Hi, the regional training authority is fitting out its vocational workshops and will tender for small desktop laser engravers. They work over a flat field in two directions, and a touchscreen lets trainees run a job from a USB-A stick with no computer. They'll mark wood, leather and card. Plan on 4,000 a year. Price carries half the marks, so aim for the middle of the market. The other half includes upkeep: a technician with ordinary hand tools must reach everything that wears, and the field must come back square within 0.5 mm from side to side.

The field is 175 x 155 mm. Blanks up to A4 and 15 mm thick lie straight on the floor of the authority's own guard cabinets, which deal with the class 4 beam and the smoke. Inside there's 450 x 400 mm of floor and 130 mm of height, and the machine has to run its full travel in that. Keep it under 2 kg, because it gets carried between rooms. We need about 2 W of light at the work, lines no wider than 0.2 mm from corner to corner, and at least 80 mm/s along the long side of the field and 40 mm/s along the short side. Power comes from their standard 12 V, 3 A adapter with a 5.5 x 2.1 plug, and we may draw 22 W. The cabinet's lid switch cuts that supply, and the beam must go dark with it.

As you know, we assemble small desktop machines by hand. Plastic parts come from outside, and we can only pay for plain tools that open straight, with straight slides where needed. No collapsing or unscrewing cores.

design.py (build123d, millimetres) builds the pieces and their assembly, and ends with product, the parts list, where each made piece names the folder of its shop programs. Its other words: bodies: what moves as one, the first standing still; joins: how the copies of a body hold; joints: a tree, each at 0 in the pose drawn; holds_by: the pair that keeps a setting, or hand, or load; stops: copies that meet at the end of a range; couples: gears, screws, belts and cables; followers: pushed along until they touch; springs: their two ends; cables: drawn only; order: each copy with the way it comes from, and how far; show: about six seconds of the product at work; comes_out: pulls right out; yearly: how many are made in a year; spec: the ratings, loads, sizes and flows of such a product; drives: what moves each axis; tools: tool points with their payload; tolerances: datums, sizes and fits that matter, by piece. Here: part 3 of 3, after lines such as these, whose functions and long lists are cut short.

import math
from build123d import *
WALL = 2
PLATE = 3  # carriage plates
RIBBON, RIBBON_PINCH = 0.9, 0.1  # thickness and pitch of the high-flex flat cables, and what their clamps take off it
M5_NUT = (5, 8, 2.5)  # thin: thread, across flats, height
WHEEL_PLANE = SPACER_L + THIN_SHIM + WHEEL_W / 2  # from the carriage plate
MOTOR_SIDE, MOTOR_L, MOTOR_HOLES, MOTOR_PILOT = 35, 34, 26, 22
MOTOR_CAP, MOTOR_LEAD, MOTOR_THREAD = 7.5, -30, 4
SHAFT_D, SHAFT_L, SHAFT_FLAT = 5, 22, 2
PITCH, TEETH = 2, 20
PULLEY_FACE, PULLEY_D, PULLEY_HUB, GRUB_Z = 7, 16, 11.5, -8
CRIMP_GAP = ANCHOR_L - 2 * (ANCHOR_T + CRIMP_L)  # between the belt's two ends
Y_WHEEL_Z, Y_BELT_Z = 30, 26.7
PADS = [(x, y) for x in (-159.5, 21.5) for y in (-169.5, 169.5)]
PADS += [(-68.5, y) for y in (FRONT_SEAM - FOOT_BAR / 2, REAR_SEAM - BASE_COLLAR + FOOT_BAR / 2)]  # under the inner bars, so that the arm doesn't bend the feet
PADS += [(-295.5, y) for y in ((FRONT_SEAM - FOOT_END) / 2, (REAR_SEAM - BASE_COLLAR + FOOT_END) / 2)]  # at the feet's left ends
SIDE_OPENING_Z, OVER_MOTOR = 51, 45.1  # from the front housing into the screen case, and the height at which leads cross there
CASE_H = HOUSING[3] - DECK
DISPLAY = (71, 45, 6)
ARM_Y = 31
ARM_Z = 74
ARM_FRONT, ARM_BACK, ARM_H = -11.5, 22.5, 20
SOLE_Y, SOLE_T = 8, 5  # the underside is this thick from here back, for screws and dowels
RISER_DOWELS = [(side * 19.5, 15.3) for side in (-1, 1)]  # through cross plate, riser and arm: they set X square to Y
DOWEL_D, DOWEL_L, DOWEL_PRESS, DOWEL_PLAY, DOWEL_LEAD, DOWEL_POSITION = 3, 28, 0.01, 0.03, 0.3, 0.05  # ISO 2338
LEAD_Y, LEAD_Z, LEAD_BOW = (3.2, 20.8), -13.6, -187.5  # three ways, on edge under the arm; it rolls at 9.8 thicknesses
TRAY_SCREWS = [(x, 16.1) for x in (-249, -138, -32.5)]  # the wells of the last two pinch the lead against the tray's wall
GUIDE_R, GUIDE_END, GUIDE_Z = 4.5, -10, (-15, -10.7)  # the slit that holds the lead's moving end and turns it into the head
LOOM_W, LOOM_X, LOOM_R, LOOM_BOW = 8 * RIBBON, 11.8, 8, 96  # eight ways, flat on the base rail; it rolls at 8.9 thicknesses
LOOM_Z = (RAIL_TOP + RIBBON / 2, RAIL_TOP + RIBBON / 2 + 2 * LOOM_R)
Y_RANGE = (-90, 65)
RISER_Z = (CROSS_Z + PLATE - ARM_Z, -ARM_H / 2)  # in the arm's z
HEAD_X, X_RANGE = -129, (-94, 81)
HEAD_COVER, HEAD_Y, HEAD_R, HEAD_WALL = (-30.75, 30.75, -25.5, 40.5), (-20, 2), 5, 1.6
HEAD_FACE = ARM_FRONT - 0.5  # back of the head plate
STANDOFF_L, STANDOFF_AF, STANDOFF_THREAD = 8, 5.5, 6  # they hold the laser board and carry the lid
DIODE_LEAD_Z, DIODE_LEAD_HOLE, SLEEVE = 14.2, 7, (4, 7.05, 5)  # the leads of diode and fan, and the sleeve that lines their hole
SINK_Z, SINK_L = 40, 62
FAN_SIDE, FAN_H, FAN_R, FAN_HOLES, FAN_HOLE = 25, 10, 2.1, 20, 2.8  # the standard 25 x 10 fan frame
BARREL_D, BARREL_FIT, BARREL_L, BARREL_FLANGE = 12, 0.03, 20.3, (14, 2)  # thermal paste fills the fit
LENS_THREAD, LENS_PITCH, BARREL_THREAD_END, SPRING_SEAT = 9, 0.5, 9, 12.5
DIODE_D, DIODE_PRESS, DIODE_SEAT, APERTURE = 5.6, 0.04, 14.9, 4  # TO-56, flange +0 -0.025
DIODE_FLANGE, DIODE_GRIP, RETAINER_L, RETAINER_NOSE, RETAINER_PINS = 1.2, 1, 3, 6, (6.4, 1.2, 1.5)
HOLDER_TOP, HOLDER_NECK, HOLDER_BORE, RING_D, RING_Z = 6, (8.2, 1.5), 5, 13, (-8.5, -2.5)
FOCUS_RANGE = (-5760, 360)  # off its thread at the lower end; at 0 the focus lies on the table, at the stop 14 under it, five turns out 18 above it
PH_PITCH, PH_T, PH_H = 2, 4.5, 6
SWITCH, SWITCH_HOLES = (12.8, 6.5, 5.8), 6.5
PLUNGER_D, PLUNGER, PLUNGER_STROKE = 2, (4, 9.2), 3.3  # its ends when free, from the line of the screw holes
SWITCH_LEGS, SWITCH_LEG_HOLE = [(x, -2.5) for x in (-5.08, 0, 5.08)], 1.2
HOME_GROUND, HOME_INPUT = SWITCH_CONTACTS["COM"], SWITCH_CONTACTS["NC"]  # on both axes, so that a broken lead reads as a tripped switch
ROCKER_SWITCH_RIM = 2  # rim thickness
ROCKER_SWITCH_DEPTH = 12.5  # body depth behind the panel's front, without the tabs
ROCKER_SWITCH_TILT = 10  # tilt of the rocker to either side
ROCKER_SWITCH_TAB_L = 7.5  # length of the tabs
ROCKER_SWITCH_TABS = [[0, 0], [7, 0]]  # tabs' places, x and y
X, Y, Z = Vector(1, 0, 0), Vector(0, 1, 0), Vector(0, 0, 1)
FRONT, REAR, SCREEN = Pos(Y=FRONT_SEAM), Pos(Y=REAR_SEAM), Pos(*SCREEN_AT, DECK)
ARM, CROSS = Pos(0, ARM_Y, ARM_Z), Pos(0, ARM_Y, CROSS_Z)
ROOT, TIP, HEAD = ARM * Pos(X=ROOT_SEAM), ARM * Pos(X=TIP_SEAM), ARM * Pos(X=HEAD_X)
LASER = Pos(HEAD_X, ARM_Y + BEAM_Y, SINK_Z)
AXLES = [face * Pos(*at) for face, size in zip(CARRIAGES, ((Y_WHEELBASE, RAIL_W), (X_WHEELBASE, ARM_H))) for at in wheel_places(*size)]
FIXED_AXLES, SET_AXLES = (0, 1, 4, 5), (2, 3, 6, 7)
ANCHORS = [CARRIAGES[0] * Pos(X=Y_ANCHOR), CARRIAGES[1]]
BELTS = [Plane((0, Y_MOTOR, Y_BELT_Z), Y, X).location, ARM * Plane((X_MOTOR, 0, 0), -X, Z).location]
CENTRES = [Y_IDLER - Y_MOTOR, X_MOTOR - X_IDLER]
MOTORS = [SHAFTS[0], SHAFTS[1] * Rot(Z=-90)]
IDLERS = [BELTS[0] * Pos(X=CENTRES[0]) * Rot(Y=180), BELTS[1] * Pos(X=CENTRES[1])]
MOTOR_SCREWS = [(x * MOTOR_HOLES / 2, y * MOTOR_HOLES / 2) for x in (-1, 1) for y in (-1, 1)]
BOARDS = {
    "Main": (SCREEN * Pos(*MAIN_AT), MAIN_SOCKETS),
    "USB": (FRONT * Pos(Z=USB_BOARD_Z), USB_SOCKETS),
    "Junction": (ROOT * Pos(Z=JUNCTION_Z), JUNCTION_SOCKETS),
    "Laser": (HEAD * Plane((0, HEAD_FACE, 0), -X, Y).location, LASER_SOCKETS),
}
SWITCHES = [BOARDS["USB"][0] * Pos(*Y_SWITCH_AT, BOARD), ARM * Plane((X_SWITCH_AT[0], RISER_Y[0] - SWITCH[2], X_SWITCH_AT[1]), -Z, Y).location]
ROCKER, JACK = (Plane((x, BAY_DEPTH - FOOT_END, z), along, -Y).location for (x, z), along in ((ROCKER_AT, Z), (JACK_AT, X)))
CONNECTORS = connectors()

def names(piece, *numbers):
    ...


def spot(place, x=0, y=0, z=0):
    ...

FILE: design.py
def way(place):
    return place.z_axis.direction


def put(copies, source, travel=30):
    return {"put": [copies] if isinstance(copies, str) else copies, "from": source, "travel": travel}


def group(name, first, *steps):
    return {"group": name, "steps": [{"put": [first] if isinstance(first, str) else first}, *steps]}


def wheel_group(k):
    """Wheel k on its axle screw, with bearings, shims and spacer."""
    out, near, far = way(AXLES[k]), 2 * k + 1, 2 * k + 2
    spacer = f"Axle spacer-{FIXED_AXLES.index(k) + 1}" if k in FIXED_AXLES else f"Eccentric-{SET_AXLES.index(k) + 1}"
    return group(f"wheel {k + 1}", f"Wheel-{k + 1}",
                 put([f"Bearing inner ring-{near}", f"Bearing outer ring-{near}"], -out), put(f"Middle shim-{k + 1}", out),
                 put([f"Bearing inner ring-{far}", f"Bearing outer ring-{far}"], out), put(f"Side shim-{far}", out),
                 put(f"Axle screw-{k + 1}", out), put(f"Side shim-{near}", -out), put(spacer, -out))


def axle_nut(k):
    return f"Axle nut-{FIXED_AXLES.index(k) + 1}" if k in FIXED_AXLES else f"Eccentric nut-{SET_AXLES.index(k) + 1}"


def fit_wheels(numbers):
    return [step for n in numbers for step in (put(f"@wheel {n}", way(AXLES[n - 1])), put(axle_nut(n - 1), -way(AXLES[n - 1])))]


def board_group(name, *more):
    sockets = [c["socket"] for (on, _), c in CONNECTORS.items() if on == name]
    return group(f"{name} board", f"{name} board-1", put(sockets + list(more), way(BOARDS[name][0])))


def plug_in(name, *uses):
    return [put(c["plug"], way(c["plug at"]), 8) for (on, use), c in CONNECTORS.items() if on == name and (use in uses or not uses)]


def fit_motor(n):
    face, screws = way(MOTORS[n - 1]), range(4 * n - 3, 4 * n + 1)
    return [put(motor(n), -face), put(names("Motor washer", *screws), face, 45), put(names("Short screw", *screws), face, 45), put(f"Pulley-{n}", face, 40)]


def fit_idler(n, source):
    axis = way(IDLERS[n - 1])
    return [put(f"Idler shim-{2 * n - 1}", source), put([f"Idler-{n}", f"Idler inner ring-{n}"], source), put(f"Idler shim-{2 * n}", source),
            put(f"{'YX'[n - 1]} idler screw-1", axis, 45), put(f"Axle nut-{len(FIXED_AXLES) + n}", -axis)]


def fit_belt(n):
    """The belt's ends are hooked into the loose anchor beside the carriage, which then rolls over it."""
    # The belt is crimped on the bench, threaded through its rail, hooked in, and tensioned by drawing the idler out in its slot
    along, out = -ANCHORS[n - 1].x_axis.direction, -way(ANCHORS[n - 1])
    side = -ANCHORS[n - 1].y_axis.direction
    return [group(f"anchor {n}", f"Belt anchor-{n}", put(names("Belt crimp", 2 * n - 1, 2 * n), side)),
            {"put": [f"{'YX'[n - 1]} belt-1"], "in_place": "threaded"}, {"put": [f"@anchor {n}"], "path": [along * 50, out * 30]}]


def run(body, corners, r):
    """A cable's way from corner to corner, with bends of radius r."""
    corners = [Vector(c) for c in corners]
    ways = [(b - a).normalized() for a, b in zip(corners, corners[1:])]
    points = [(corners[0], ways[0])]
    for corner, before, after in zip(corners[1:], ways, ways[1:]):
        lead = r * math.tan(math.radians(before.get_angle(after)) / 2)
        points += [(corner - before * lead, before), (corner + after * lead, after)]
    points.append((corners[-1], ways[-1]))
    return [[body, p, w] for k, (p, w) in enumerate(points) if k == 0 or (p - points[k - 1][0]).length > 0.1]


def plug_end(name, use, x=0, y=0):
    return spot(CONNECTORS[name, use]["plug at"], x, y, PH_H + 2)


def level(point, z):
    return Vector(point.X, point.Y, z)

def cable(d, finish, *runs):
    return {"d": d, "finish": finish, "through": [point for part in runs for point in part]}


def loom_core(k):
    """The core k pitches from the loom's middle. The loom is taped to the base rail as far as it never lifts, and folded once on the cross cover."""
    (low, high), aside = LOOM_Z, k * RIBBON
    a, b, x, y = plug_end("Main", "loom", k * PH_PITCH), plug_end("Junction", "loom", k * PH_PITCH), LOOM_X + aside, -135 - aside
    fold = plug_end("Junction", "loom", aside)
    return cable(RIBBON, "light grey plastic",
                 run("base", [a, level(a, 32), (aside - 58, y, 35), (-46, y, OVER_MOTOR), (-3, y, OVER_MOTOR), (x, y, low), (x, 40, low)], 4),
                 run("base", [(x, 50, low), (x, LOOM_BOW + LOOM_R, low), (x, LOOM_BOW + LOOM_R, high), (x, LOOM_BOW, high)], LOOM_R),
                 run("arm", [(x, ARM_Y + ARM_BACK, high), (x, fold.Y, high), fold - X * 7, b - X * 1.5, b], 3))


def head_lead_core(k):
    """The same for the head lead: behind the riser, along the tray, through the guide, and up before the head plate."""
    a, b = plug_end("Junction", "head", k * PH_PITCH, k * RIBBON), plug_end("Laser", "head", k * PH_PITCH)
    (near, far), z, gap, turn = LEAD_Y, LEAD_Z + k * RIBBON, HEAD_Y[0] + HEAD_WALL + RIBBON, a - X * 2.9
    bow_r, behind, over_rail = (far - near) / 2, Vector(turn.X, ARM_Y + far, a.Z), ARM_Z + DIODE_LEAD_Z
    return cable(RIBBON, "light grey plastic",
                 run("arm", [a, turn, behind, behind - X * 5, spot(ARM, 0, far, z), spot(ARM, TRAY_SCREWS[1][0], far, z)], 2.8),
                 run("arm", [spot(ARM, x, y, z) for x, y in ((LEAD_BOW, far), (LEAD_BOW - bow_r, far), (LEAD_BOW - bow_r, near), (LEAD_BOW, near))], bow_r),
                 run("head", [spot(HEAD, GUIDE_END, near, z), spot(HEAD, 0, near, z), spot(HEAD, 0, near - GUIDE_R, z)], GUIDE_R),
                 run("head", [spot(HEAD, 0, HEAD_FACE, z), spot(HEAD, 0, gap, z), spot(HEAD, -k * PH_PITCH, gap, -6), (b.X, ARM_Y + gap, ARM_Z + 6), (b.X, ARM_Y + gap, over_rail), level(b, over_rail), b], 3))


def cables():
    """All leads."""
    # Those behind covers are 50 longer and folded in, so that a cover lifts before its plugs; the two loops roll
    loom, head_lead = [loom_core(k - 3.5) for k in range(8)], [head_lead_core(k) for k in (-1, 0, 1)]
    a, b = plug_end("USB", "stick"), plug_end("Main", "stick")
    stick = cable(2.6, "grey rubber", run("base", [a, (a.X, -129, a.Z), (-45, -128.5, a.Z), (b.X, b.Y, a.Z), b], 8.8))
    a, b = spot(MOTORS[0], 0, MOTOR_SIDE / 2, MOTOR_LEAD), plug_end("Main", "motor")
    y_motor = cable(1.1, "black plastic", run("base", [a, level(a, 48.2), level(b, 48.2), b], 4))
    a, b = spot(MOTORS[1], 0, MOTOR_SIDE / 2, MOTOR_LEAD), plug_end("Junction", "motor")
    x_motor = cable(1.1, "black plastic", run("arm", [a, a - X * 4.5, level(a - X * 4.5, b.Z), b], 4))
    a, b = spot(SCREEN, -14, 16, CASE_H - WALL - DISPLAY[2]), plug_end("Main", "display")
    display = cable(1.1, "white plastic", run("base", [a, a - Z * 6, b + Z * 6, b], 6))
    a, b, switched = spot(JACK, -1, 1.5, -13), *[spot(ROCKER, *tab, -ROCKER_SWITCH_DEPTH - ROCKER_SWITCH_TAB_L) for tab in ROCKER_SWITCH_TABS]
    supply = [cable(1.4, "red plastic", run("base", [a, (a.X, b.Y + 5, a.Z), b + Y * 5, b], 5))]
    for a, pin, y, colour in ((switched, -1, -144.5, "red"), (spot(JACK, 1.5, -1.5, -13), 1, -142, "black")):
        b = plug_end("Main", "power", pin)
        supply.append(cable(1.4, f"{colour} plastic", run("base", [a, a + Y * 2, (a.X, y, OVER_MOTOR), (-45, y, OVER_MOTOR), level(b, 42), b], 5)))
    home = []
    for leg, pin in ((HOME_GROUND, -1), (HOME_INPUT, 1)):
        x, y = SWITCH_LEGS[leg - 1]
        a, b = spot(SWITCHES[1], x, y - 0.25, SWITCH[2] / 2), plug_end("Junction", "home", pin)
        home.append(cable(1, "blue plastic", run("arm", [a, a + X * 3, (4, a.Y, b.Z + 1.5 - pin), (14, a.Y, b.Z + 1.5 - pin), b - X * 5, b], 4)))
    diode = []
    for pin, side, colour in ((1, 1, "red"), (3, -1, "black")):
        a, b, z = plug_end("Laser", "laser", pin), spot(LASER, side, 0, DIODE_SEAT + 7), DIODE_LEAD_Z - 0.6
        diode.append(cable(1, f"{colour} plastic", run("head", [a, level(a, ARM_Z + z), spot(HEAD, side, HEAD_Y[0], z), level(b, ARM_Z + z), b], 3.4)))
    fan = []
    for pin, side, colour in ((-3, 1, "red"), (-1, -1, "black")):
        a, b, z = plug_end("Laser", "laser", pin), spot(LASER, side / 2, 0, SINK_L), DIODE_LEAD_Z + 0.4
        fan.append(cable(0.8, f"{colour} plastic", run("head", [a, level(a, ARM_Z + z), spot(HEAD, side / 2, HEAD_Y[0], z), level(b, ARM_Z + z), b], 2.5)))
    return [*loom, *head_lead, stick, y_motor, x_motor, display, *supply, *home, *diode, *fan]


def made(name, material, finish, **more):
    return {name: {"folder": name.lower().replace(" ", "_"), "material": material, "finish": finish, **more}}


def bought(name, material, finish, grams, **more):
    return {"bought": name, "material": material, "finish": finish, "grams": grams, **more}


def thread(male, d, pitch, start, end):
    return {"male": male, "d": d, "pitch": pitch, "from": start, "to": end}


WHITE, GREY = "#e6e6e6 plastic", "#484848 plastic"
STEPPER = "hybrid stepper motor NEMA 14, 35 x 34, 1.8 deg, 0.8 A, 0.18 N m"
BEARING = "ball bearing MR95ZZ 5 x 9 x 3"
IDLER = "idler pulley GT2, 20 teeth, on two ball bearings, bore 5"
FAN = "axial fan 25 x 10, 12 V 0.8 W"
MICROSWITCH = "sealed subminiature microswitch with long-stroke pin plunger, 13 x 6, 0.1 A, changeover, right-angle terminals 1 COM, 2 NO, 3 NC"
POWER_SWITCH = "rectangular rocker switch 21 x 15, cut-out 19.2 x 13, 1-pole, 6 A"
MADE = [
    *[made(name, "aluminium 6063-T6", "aluminium") for name in ("Base rail", "Arm rail", "Riser")],
    *[made(name, "aluminium 5052-H32", "#dcdcdc paint") for name in ("Front foot", "Rear foot")],
    *[made(name, "aluminium 5052-H32", "black anodised") for name in ("Cross plate", "Head plate")],
    *[made(name, "steel DC01", "zinc steel") for name in ("Y motor bracket", "Y idler bracket", "X motor bracket", "X idler bracket", "Belt anchor")],
    *[made(name, "ABS", WHITE) for name in ("Front housing", "Rear housing", "Root housing", "Motor cup", "Tip cap", "Screen case", "Head cover", "Head lid")],
    *[made(name, "ABS", GREY) for name in ("Front collar", "Rear collar", "Root collar", "Tip collar", "Root panel", "Lead tray", "Lead guide")],
    *[made(f"{name} board", "FR4", "green") for name in BOARDS],
    made("Bezel", "ABS", "#202020 plastic"),
    made("Cross cover", "ABS", "#a4a4a4 plastic"),
    made("Fan cap", "PBT-GF30", "#383838 plastic"),
    made("Wheel", "acetal (POM)", "black plastic"),
    made("Eccentric", "stainless steel 303", "stainless steel"),
    made("Heat sink", "aluminium 6063-T6", "black anodised"),
    made("Diode barrel", "brass C360", "brass", threads=[thread(False, LENS_THREAD, LENS_PITCH, [0, 0, -BARREL_FLANGE[1]], [0, 0, BARREL_THREAD_END]),
                                                        thread(False, LENS_THREAD, LENS_PITCH, [0, 0, BARREL_L], [0, 0, BARREL_L - RETAINER_L - 0.5])]),
    made("Diode retainer", "brass C360", "brass", threads=[thread(True, LENS_THREAD, LENS_PITCH, [0, 0, DIODE_FLANGE], [0, 0, DIODE_FLANGE + RETAINER_L])]),
    made("Lens holder", "brass C360", "brass", threads=[thread(True, LENS_THREAD, LENS_PITCH, [0, 0, HOLDER_TOP], [0, 0, RING_Z[1] + HOLDER_NECK[1]])]),
    made("Focus spring", "stainless steel 304", "stainless steel"),
]
Y_WHEELS, X_WHEELS = (1, 2, 3, 4), (5, 6, 7, 8)
DEGREES_A_MM = 360 / (PITCH * TEETH)


def axle_parts(wheels):
    pairs = [2 * n + k for n in wheels for k in (-1, 0)]
    return [*names("Bearing inner ring", *pairs), *names("Side shim", *pairs), *names("Middle shim", *wheels), *names("Axle screw", *wheels), *[axle_nut(n - 1) for n in wheels]]


def on_board(name):
    return [f"{name} board-1", *[c[key] for (on, _), c in CONNECTORS.items() if on == name for key in ("socket", "plug")]]


def hinge(name, on, place):
    return {"name": name, "type": "hinge", "on": on, "moves": name, "at": place.position, "axis": way(place)}


def motor(n):
    return [f"Motor caps-{n}", f"Motor stator-{n}", f"Motor shaft-{n}"]


product = {
    "name": "Cantilever desktop laser engraver, two-axis gantry robot",
    "yearly": 4000,
    "pieces": {
        **{name: entry for piece in MADE for name, entry in piece.items()},
        "Motor caps": bought(STEPPER, "die-cast aluminium", "aluminium", 32, threads=[thread(False, 3, 0.5, [*at, 0], [*at, -MOTOR_THREAD]) for at in MOTOR_SCREWS]),
        "Motor stator": bought(STEPPER, "laminated steel", "black paint", 134),
        "Motor shaft": bought(STEPPER, "stainless steel 303", "ground steel", 4),
        "Pulley": bought("GT2 drive pulley, 20 teeth, bore 5", "aluminium", "aluminium", 5,
                         threads=[thread(False, 3, 0.5, [x * PULLEY_D / 2, y * PULLEY_D / 2, GRUB_Z], [x * SHAFT_FLAT, y * SHAFT_FLAT, GRUB_Z]) for x, y in ((1, 0), (0, 1))]),
        "Idler": bought(IDLER, "aluminium", "aluminium", 3.5),
        "Idler inner ring": bought(IDLER, "steel", "steel", 1.5),
        **{f"{axis} belt": bought(f"timing belt GT2, 6 wide, cut to {2 * centres + PITCH * TEETH - CRIMP_GAP:g}", "rubber", "black rubber", 5.5, flexible=True) for axis, centres in zip("YX", CENTRES)},
        "Belt crimp": bought("crimp ferrule for 6 mm belt", "brass", "brass", 0.9),
        "Bearing inner ring": bought(BEARING, "bearing steel", "steel", 0.3),
        "Bearing outer ring": bought(BEARING, "bearing steel", "steel", 0.4),
        "Middle shim": bought("shim washer 5 x 6.5 x 1", "steel", "steel", 0.1),
        "Side shim": bought("shim washer 5 x 6.5 x 0.2", "steel", "steel", 0.02),
        "Idler shim": bought("shim washer 5 x 6.5 x 0.5", "steel", "steel", 0.05),
        "Axle spacer": bought("spacer 5.2 x 8 x 5", "aluminium", "aluminium", 0.4),
        "Laser spacer": bought("spacer 3.2 x 6 x 5", "aluminium", "aluminium", 0.3),
        "Axle screw": bought("low-profile socket screw M5x18, thread lock", "steel", "blackened steel", 3.3, threads=[thread(True, 5, 0.8, [0, 0, -9], [0, 0, -18])]),
        "Display": bought("3 inch serial touch display module, 5 V 0.8 W", "glass", "#7d9cc0 plastic", 32),
        "Laser diode": bought("laser diode TO-56, 450 nm, 4.6 V 1.5 A", "copper", "gold", 0.3),
        "Lead sleeve": bought("silicone sleeve 4 x 7, 5 long", "silicone", "black rubber", 0.15),
        "Lens": bought("aspheric glass lens 6.35, f 8", "glass", "clear", 0.2),
        "Fan frame": bought(FAN, "pbt", "black plastic", 4),
        "Fan rotor": bought(FAN, "pbt", "black plastic", 3),
        "Home switch": bought(MICROSWITCH, "pbt", "black plastic", 0.5),
        "Home switch plunger": bought(MICROSWITCH, "acetal (POM)", "black plastic", 0.1),
        "Power switch": bought(POWER_SWITCH, "pa66", "black plastic", 2.8),
        "Power rocker": bought(POWER_SWITCH, "pa66", "black plastic", 0.9),
        "USB socket": bought("USB-A receptacle, upright", "steel", "blackened steel", 1.8),
        **{f"Upright socket {n}P": bought(f"JST header B{n}B-PH-K, 2 A", "pa66", "white plastic", 0.06 * n) for n in (2, 4, 5, 6, 8)},
        **{f"Side socket {n}P": bought(f"JST header S{n}B-PH-K, 2 A", "pa66", "white plastic", 0.06 * n) for n in (2, 3, 4, 5, 8)},
        **{f"Plug {n}P": bought(f"JST plug PHR-{n}, 2 A", "pa66", "white plastic", 0.06 * n) for n in (2, 3, 4, 5, 6, 8)},
        "Standoff": bought("male-female hexagon standoff M3 x 8 + 6, 5.5 across flats", "brass", "brass", 1.8,
                           threads=[thread(True, 3, 0.5, [0, 0, 0], [0, 0, -STANDOFF_THREAD]), thread(False, 3, 0.5, [0, 0, STANDOFF_L], [0, 0, STANDOFF_L - STANDOFF_THREAD])]),
        "Jack nut": bought("jack nut M8x1", "brass", "nickel", 0.6, threads=[thread(False, 8, 1, [0, 0, 0], [0, 0, 2])]),
        "Power jack": {"bought": "JACK 5.5x2.1"},
        "Pad": {"bought": "FOOT 8x2"},
        "Axle nut": {"bought": "ISO4035 M5"},
        "Eccentric nut": bought("thin square nut M5, DIN 562", "steel", "zinc steel", 0.9, threads=[thread(False, 5, 0.8, [0, 0, 0], [0, 0, M5_NUT[2]])]),
        "Y idler screw": {"bought": "ISO7380 M5x16"},
        "X idler screw": {"bought": "ISO7380 M5x20"},
        "Motor washer": {"bought": "ISO7089 M3"},
        "Idler washer": {"bought": "ISO7089 M5"},
        "Clinch nut": {"bought": "CLINCH M3"},
        "Anchor screw": {"bought": "ISO7380 M3x6"},
        "Pulley grub screw": {"bought": "ISO4026 M3x5"},
        "Barrel grub screw": {"bought": "ISO4026 M3x5"},
        "Laser screw": {"bought": "ISO4762 M3x12"},
        "Fan screw": {"bought": "ISO4762 M1.6x16", "finish": "blackened steel"},
        "Short screw": {"bought": "ISO7380 M3x6"},
        "Rail screw": {"bought": "ISO4762 M3x10"},
        "Housing screw": {"bought": "TAPPING 2.9x13"},
        "Board screw": {"bought": "TAPPING 2.9x8"},
        "Foot screw": {"bought": "ISO10642 M3x10"},
        "Riser screw": {"bought": "ISO4762 M3x30"},
        "Dowel": {"bought": "ISO2338 3x28"},
        "Switch screw": {"bought": "ISO4762 M1.6x8"},
    },
    "bodies": {
        "base": [],
        "arm": [
            *[f"{name}-1" for name in ("Cross plate", "Cross cover", "Riser", "Arm rail", "Lead tray", "Root collar", "Root housing", "Root panel", "Motor cup", "X motor bracket", "Tip collar", "Tip cap", "X idler bracket", "X idler screw", "X belt", "Belt anchor")],
            *[f"{name}-2" for name in ("Motor caps", "Motor stator", "Idler inner ring", "Home switch")],
            *axle_parts(Y_WHEELS), *on_board("Junction"), "Axle nut-6", *names("Axle spacer", 1, 2, 5), *names("Short screw", *range(5, 9), *range(13, 17), 19, 20, 21),
            *[copy for name in ("Eccentric", "Belt crimp", "Dowel", "Riser screw", "Switch screw", "Anchor screw", "Clinch nut") for copy in names(name, 1, 2)],
            *names("Rail screw", 5, 6, 7, 8), *names("Housing screw", 5, 6, 7, 8), *names("Motor washer", 5, 6, 7, 8), *names("Idler shim", 3, 4),
        ],
        "head": [
            *[f"{name}-1" for name in ("Head plate", "Head cover", "Head lid", "Lead guide", "Heat sink", "Lead sleeve", "Diode barrel", "Laser diode", "Diode retainer", "Focus spring", "Fan frame", "Fan cap", "Barrel grub screw")],
            *axle_parts(X_WHEELS), *on_board("Laser"), "Belt anchor-2", *names("Standoff", 1, 2), *names("Short screw", 17, 18), *names("Fan screw", 1, 2, 3, 4),
            *[copy for name in ("Axle spacer", "Eccentric", "Belt crimp", "Anchor screw") for copy in names(name, 3, 4)], *names("Laser spacer", 1, 2, 3), *names("Laser screw", 1, 2, 3),
        ],
        **{f"{axis} motor": [f"Motor shaft-{n}", f"Pulley-{n}", *names("Pulley grub screw", 2 * n - 1, 2 * n)] for n, axis in enumerate("yx", 1)},
        **{f"{axis} idler": [f"Idler-{n}"] for n, axis in enumerate("yx", 1)},
        **{f"{axis} home": [f"Home switch plunger-{n}"] for n, axis in enumerate("yx", 1)},
        **{f"wheel {n}": [f"Wheel-{n}", *names("Bearing outer ring", 2 * n - 1, 2 * n)] for n in Y_WHEELS + X_WHEELS},
        "focus": ["Lens holder-1", "Lens-1"],
        "fan": ["Fan rotor-1"],
        "power": ["Power rocker-1"],
    },
    # Axle, idler, anchor, riser and grub screws and the diode retainer go in with removable thread lock
    "joins": [
        *[[f"Bearing outer ring-{n}", f"Wheel-{(n + 1) // 2}", "press"] for n in range(1, 17)],
        *[[f"Pad-{n}", "Front foot-1" if y < 0 else "Rear foot-1", "glue"] for n, (_, y) in enumerate(PADS, 1)],  # self-adhesive
        *[[c["socket"], f"{name} board-1", "solder"] for (name, _), c in CONNECTORS.items()],
        *[[c["plug"], c["socket"], "press"] for c in CONNECTORS.values()],  # a friction lock that a hand undoes
        *[[dowel, "Riser-1", "press"] for dowel in names("Dowel", 1, 2)],
        *[[nut, "X motor bracket-1", "press"] for nut in names("Clinch nut", 1, 2)],  # clinched: the sheet flows into the nut's undercut
        ["USB socket-1", "USB board-1", "solder"],
        ["Home switch-1", "USB board-1", "solder"],
        ["Display-1", "Bezel-1", "glue"],  # a frame of double-sided tape seals and centres it; the case's ribs bear a touch
        ["Bezel-1", "Screen case-1", "snap"],
        ["Root panel-1", "Root housing-1", "snap"],
        ["Power switch-1", "Front housing-1", "snap"],
        ["Laser diode-1", "Diode barrel-1", "press"],  # the fit centres it; the retainer holds it square on the shoulder
        ["Lens-1", "Lens holder-1", "glue"],
        ["Lead sleeve-1", "Heat sink-1", "press"],
    ],
    "joints": [
        {"name": "y", "type": "slide", "on": "base", "moves": "arm", "at": [0, ARM_Y, Y_WHEEL_Z], "axis": Y, "range": Y_RANGE},
        {"name": "x", "type": "slide", "on": "arm", "moves": "head", "at": spot(HEAD, y=HEAD_FACE + WHEEL_PLANE), "axis": X, "range": X_RANGE},
        hinge("y motor", "base", BELTS[0]),
        hinge("x motor", "arm", BELTS[1]),
        hinge("y idler", "base", BELTS[0] * Pos(X=CENTRES[0])),
        hinge("x idler", "arm", IDLERS[1]),
        *[hinge(f"wheel {n}", "arm" if n in Y_WHEELS else "head", axle * Pos(Z=WHEEL_PLANE)) for n, axle in enumerate(AXLES, 1)],
        hinge("fan", "head", LASER * Pos(Z=SINK_L + FAN_H / 2)),
        {"name": "focus", "type": "screw", "on": "head", "moves": "focus", "at": LASER.position, "axis": Z, "pitch": LENS_PITCH, "range": FOCUS_RANGE, "comes_out": True, "holds_by": ["Focus spring-1", "Lens holder-1"]},
        {"name": "power", "type": "hinge", "on": "base", "moves": "power", "at": spot(ROCKER, z=ROCKER_SWITCH_RIM / 2), "axis": -X, "range": [0, 2 * ROCKER_SWITCH_TILT], "holds_by": ["Power switch-1", "Power rocker-1"]},
        *[{"name": name, "type": "slide", "on": on, "moves": name, "at": spot(place, 0, PLUNGER[0], SWITCH[2] / 2), "axis": -place.y_axis.direction, "range": [0, PLUNGER_STROKE]}
          for name, on, place in zip(("y home", "x home"), ("base", "arm"), SWITCHES)],
    ],
    # The far ends of y and x are limits in the controller, 1 short of the rear collar and 0.5 short of the tip collar.
    "stops": [
        {"joint": "y", "at": Y_RANGE[0], "between": ["Cross plate-1", "Front collar-1"]},
        {"joint": "focus", "at": FOCUS_RANGE[1], "between": ["Lens holder-1", "Diode barrel-1"]},
        {"joint": "x", "at": X_RANGE[1], "between": ["Head cover-1", "Cross cover-1"]},
    ],
    "couples": [
        {"follows": "y motor", "drive": "y", "ratio": -DEGREES_A_MM, "between": ["Pulley-1", "Belt crimp-1"], "belt": "Y belt-1"},
        {"follows": "x motor", "drive": "x", "ratio": DEGREES_A_MM, "between": ["Pulley-2", "Belt crimp-4"], "belt": "X belt-1"},
        {"follows": "y idler", "drive": "y motor", "between": ["Idler-1", "Pulley-1"], "belt": "Y belt-1"},
        {"follows": "x idler", "drive": "x motor", "between": ["Idler-2", "Pulley-2"], "belt": "X belt-1"},
        *[{"follows": f"wheel {n}", "drive": axis, "between": [f"Wheel-{n}", rail], "friction": True} for axis, rail, wheels in (("y", "Base rail-1", Y_WHEELS), ("x", "Arm rail-1", X_WHEELS)) for n in wheels],
    ],
    "followers": [
        {"joint": "y home", "between": ["Home switch plunger-1", "Cross cover-1"], "toward": -1},
        {"joint": "x home", "between": ["Home switch plunger-2", "Head cover-1"], "toward": -1},
    ],
    "springs": [{"copy": "Focus spring-1", "from": ["focus", spot(LASER, z=HOLDER_TOP)], "to": ["head", spot(LASER, z=SPRING_SEAT)]}],
    # At 0.6 A peak a motor holds 0.094 N m, or 14.7 N on a pitch radius of 6.4 mm; half of that is rated. 16 microsteps give 80 steps a millimetre.
    # The belts are set to 12 N a strand, within the 25 N that a motor's shaft bears.
    "drives": [
        {"joint": "y", "by": ["Motor stator-1", "Motor shaft-1"], "rated": 7, "peak": 14.7, "speed": 50},
        {"joint": "x", "by": ["Motor stator-2", "Motor shaft-2"], "rated": 7, "peak": 14.7, "speed": 100},
    ],
    "tools": [{"on": "Diode barrel-1", "at": spot(LASER, z=-BARREL_FLANGE[1]), "payload_kg": 0.13}],
    # Rails: 12 V 3 A from an outside adapter (1.7 A drawn at most), through jack, rocker switch, fuse and diode; the rocker is the
    #   hardware stop for beam and motors. 5 V 1 A from the main board's converter (display, memory stick); 3.3 V 0.1 A from its regulator.
    # Y motor, set to 0.6 A peak: driver on the main board, four-way ribbon.
    # X motor, set to 0.6 A peak: driver on the main board, loom, junction board, four-way ribbon.
    # Y home switch, COM to ground and NC to Y_HOME: USB board, five-core stick lead, controller input.
    # X home switch, COM to ground and NC to X_HOME: two wires, junction board, loom, controller input.
    # Both home inputs have 4k7 to 3.3 V: low along the travel, high at home or with a lead off. The NO legs stay free.
    # Laser diode, 1.5 A: step-down current regulator on the laser board, straight from 12 V; 12 V, ground and PWM come by loom and head lead.
    # Fan: 12 V from the laser board, on one plug with the diode. Display: 5 V and serial line, four-way ribbon on a six-pole plug.
    "cables": cables(),
    # Plugs come on their leads
    # A carriage goes on its rail bare: its eccentrics are set and its nuts locked in the open, and its cover follows.
    # To reach the Y wheels or belt again, the arm lifts off after two screws, and the dowels bring it back square.
    "order": [
        *[wheel_group(k) for k in range(len(AXLES))],
        board_group("Main"), board_group("Junction"), board_group("Laser"), board_group("USB", "USB socket-1", "Home switch-1", "Home switch plunger-1"),
        group("lens", "Lens holder-1", put("Lens-1", Z)),
        group("barrel", "Diode barrel-1", put("Laser diode-1", Z), put("Diode retainer-1", Z), put("Focus spring-1", -Z), put("@lens", -Z)),
        group("laser", "Heat sink-1", put("Lead sleeve-1", Y), put("@barrel", -Z), put("Barrel grub screw-1", Y), put(["Fan frame-1", "Fan rotor-1"], Z), put("Fan cap-1", Z), put(names("Fan screw", 1, 2, 3, 4), Z)),
        group("head", "Head plate-1", put("Lead guide-1", -Z), put("@Laser board", Y), put(names("Standoff", 1, 2), Y), *fit_wheels(X_WHEELS)),
        group("cross carriage", "Cross plate-1", *fit_wheels(Y_WHEELS)),
        group("riser", "Riser-1", put(names("Dowel", 1, 2), Z), put(["Home switch-2", "Home switch plunger-2"], -Y), put(names("Switch screw", 1, 2), -Y)),
        group("root bracket", "X motor bracket-1", put(names("Clinch nut", 1, 2), Z, 40)),
        group("rear bracket", "Y idler bracket-1", put("Idler washer-1", Y), *fit_idler(1, Y)),
        group("arm", "Arm rail-1", put("@head", -X, 200),
              put("Root collar-1", X), put("@Junction board", X, 40), *plug_in("Junction", "head", "motor"), put("@root bracket", X), put(names("Rail screw", 5, 6), X, 70),
              *fit_motor(2), put("Pulley grub screw-3", -Y), put("Pulley grub screw-4", -X, 10),
              put("Tip collar-1", -X), put("X idler bracket-1", -X), put(names("Rail screw", 7, 8), -X, 40), put("Axle spacer-5", Z, 40), *fit_idler(2, -X),
              *fit_belt(2), put(names("Anchor screw", 3, 4), -Y),
              put("Head cover-1", -Y), put(names("Laser spacer", 1, 2, 3), -Y), put("@laser", -Y), put(names("Laser screw", 1, 2, 3), -Y, 45),
              *[{"put": step["put"], "path": [[0, 0, -5.5], [0, 20, 0]]} for step in plug_in("Laser")], put("Head lid-1", Y), put(names("Short screw", 17, 18), Y),
              put("Tip cap-1", -X), put(names("Housing screw", 7, 8), -X, 50), put("Root housing-1", X, 60), put(names("Housing screw", 5, 6), X, 70), put("Root panel-1", X, 45),
              put("Motor cup-1", -Z, 45), put(names("Short screw", 15, 16), -Z, 50), put("Lead tray-1", -Z), put(names("Short screw", 19, 20, 21), -Z)),
        group("front housing", "Front housing-1", put("Power jack-1", -Y), put("Jack nut-1", Y, 60), put(["Power switch-1", "Power rocker-1"], -Y)),
        group("screen", "Bezel-1", put("Display-1", -Z)),
        {"put": ["Base rail-1"]}, put("@cross carriage", Y, 170),
        put("Front collar-1", -Y), put("@USB board", -Y), *plug_in("USB"), put("Y motor bracket-1", -Y), put(names("Rail screw", 1, 2), -Y, 70),
        *fit_motor(1), put("Pulley grub screw-1", Z), put("Pulley grub screw-2", -Y),
        put("Rear collar-1", Y), put("@rear bracket", Y), put(names("Rail screw", 3, 4), Y, 40),
        *fit_belt(1), put(names("Anchor screw", 1, 2), Z),
        put("Rear housing-1", Y), put(names("Housing screw", 3, 4), Y, 40), put("@front housing", -Y, 70), put(names("Housing screw", 1, 2), -Y, 80),
        put(["Front foot-1", "Rear foot-1"], -Z), put(names("Foot screw", *range(1, 9)), -Z), put(names("Pad", *range(1, len(PADS) + 1)), -Z),
        put("Cross cover-1", Z), put(names("Short screw", 13, 14), Z), put("@riser", Z), put("@arm", Z, 60), put(names("Riser screw", 1, 2), -Z, 50),
        *[{"put": step["put"], "path": [[-8, 0, 0], [0, -30, 0]]} for use in ("home", "loom") for step in plug_in("Junction", use)],
        put("Screen case-1", -X), put(names("Short screw", 9, 10, 11, 12), Z, 60), put("@Main board", Z, 60), put(names("Board screw", 1, 2, 3, 4), Z, 60), *plug_in("Main"), put("@screen", Z),
    ],
    "show": [
        {"move": {"x": X_RANGE[1], "y": Y_RANGE[0], "focus": -180}, "seconds": 1.2},
        {"move": {"x": X_RANGE[0], "fan": 1440}, "seconds": 1.4},
        {"move": {"y": 30, "x": -40, "fan": 2880}, "seconds": 1.4},
        {"light": True, "seconds": 0.2},
        *[{"move": {"x": 20 if line % 2 else -40, "y": 30 - 6 * line, "fan": 2880 + 720 * line}, "seconds": 0.6} for line in range(1, 5)],
        {"move": {"x": 0, "y": 0}, "seconds": 0.5},
    ],
    # The dowel holes of all three pieces are reamed in one jig, so that both dowels go in; the arm then stands square within 0.1 degree.
    "tolerances": {name: {"general": "ISO 2768-mK", "features": [{"at": [*at, z], "size": "H7", "position": DOWEL_POSITION} for at in RISER_DOWELS]}
                   for name, z in (("Cross plate", PLATE / 2), ("Riser", sum(RISER_Z) / 2), ("Arm rail", (SOLE_T - ARM_H) / 2))},
    "spec": {"size": [408, 352, None], "grams": 1880, "volts": 12, "watts": 20.5},
}
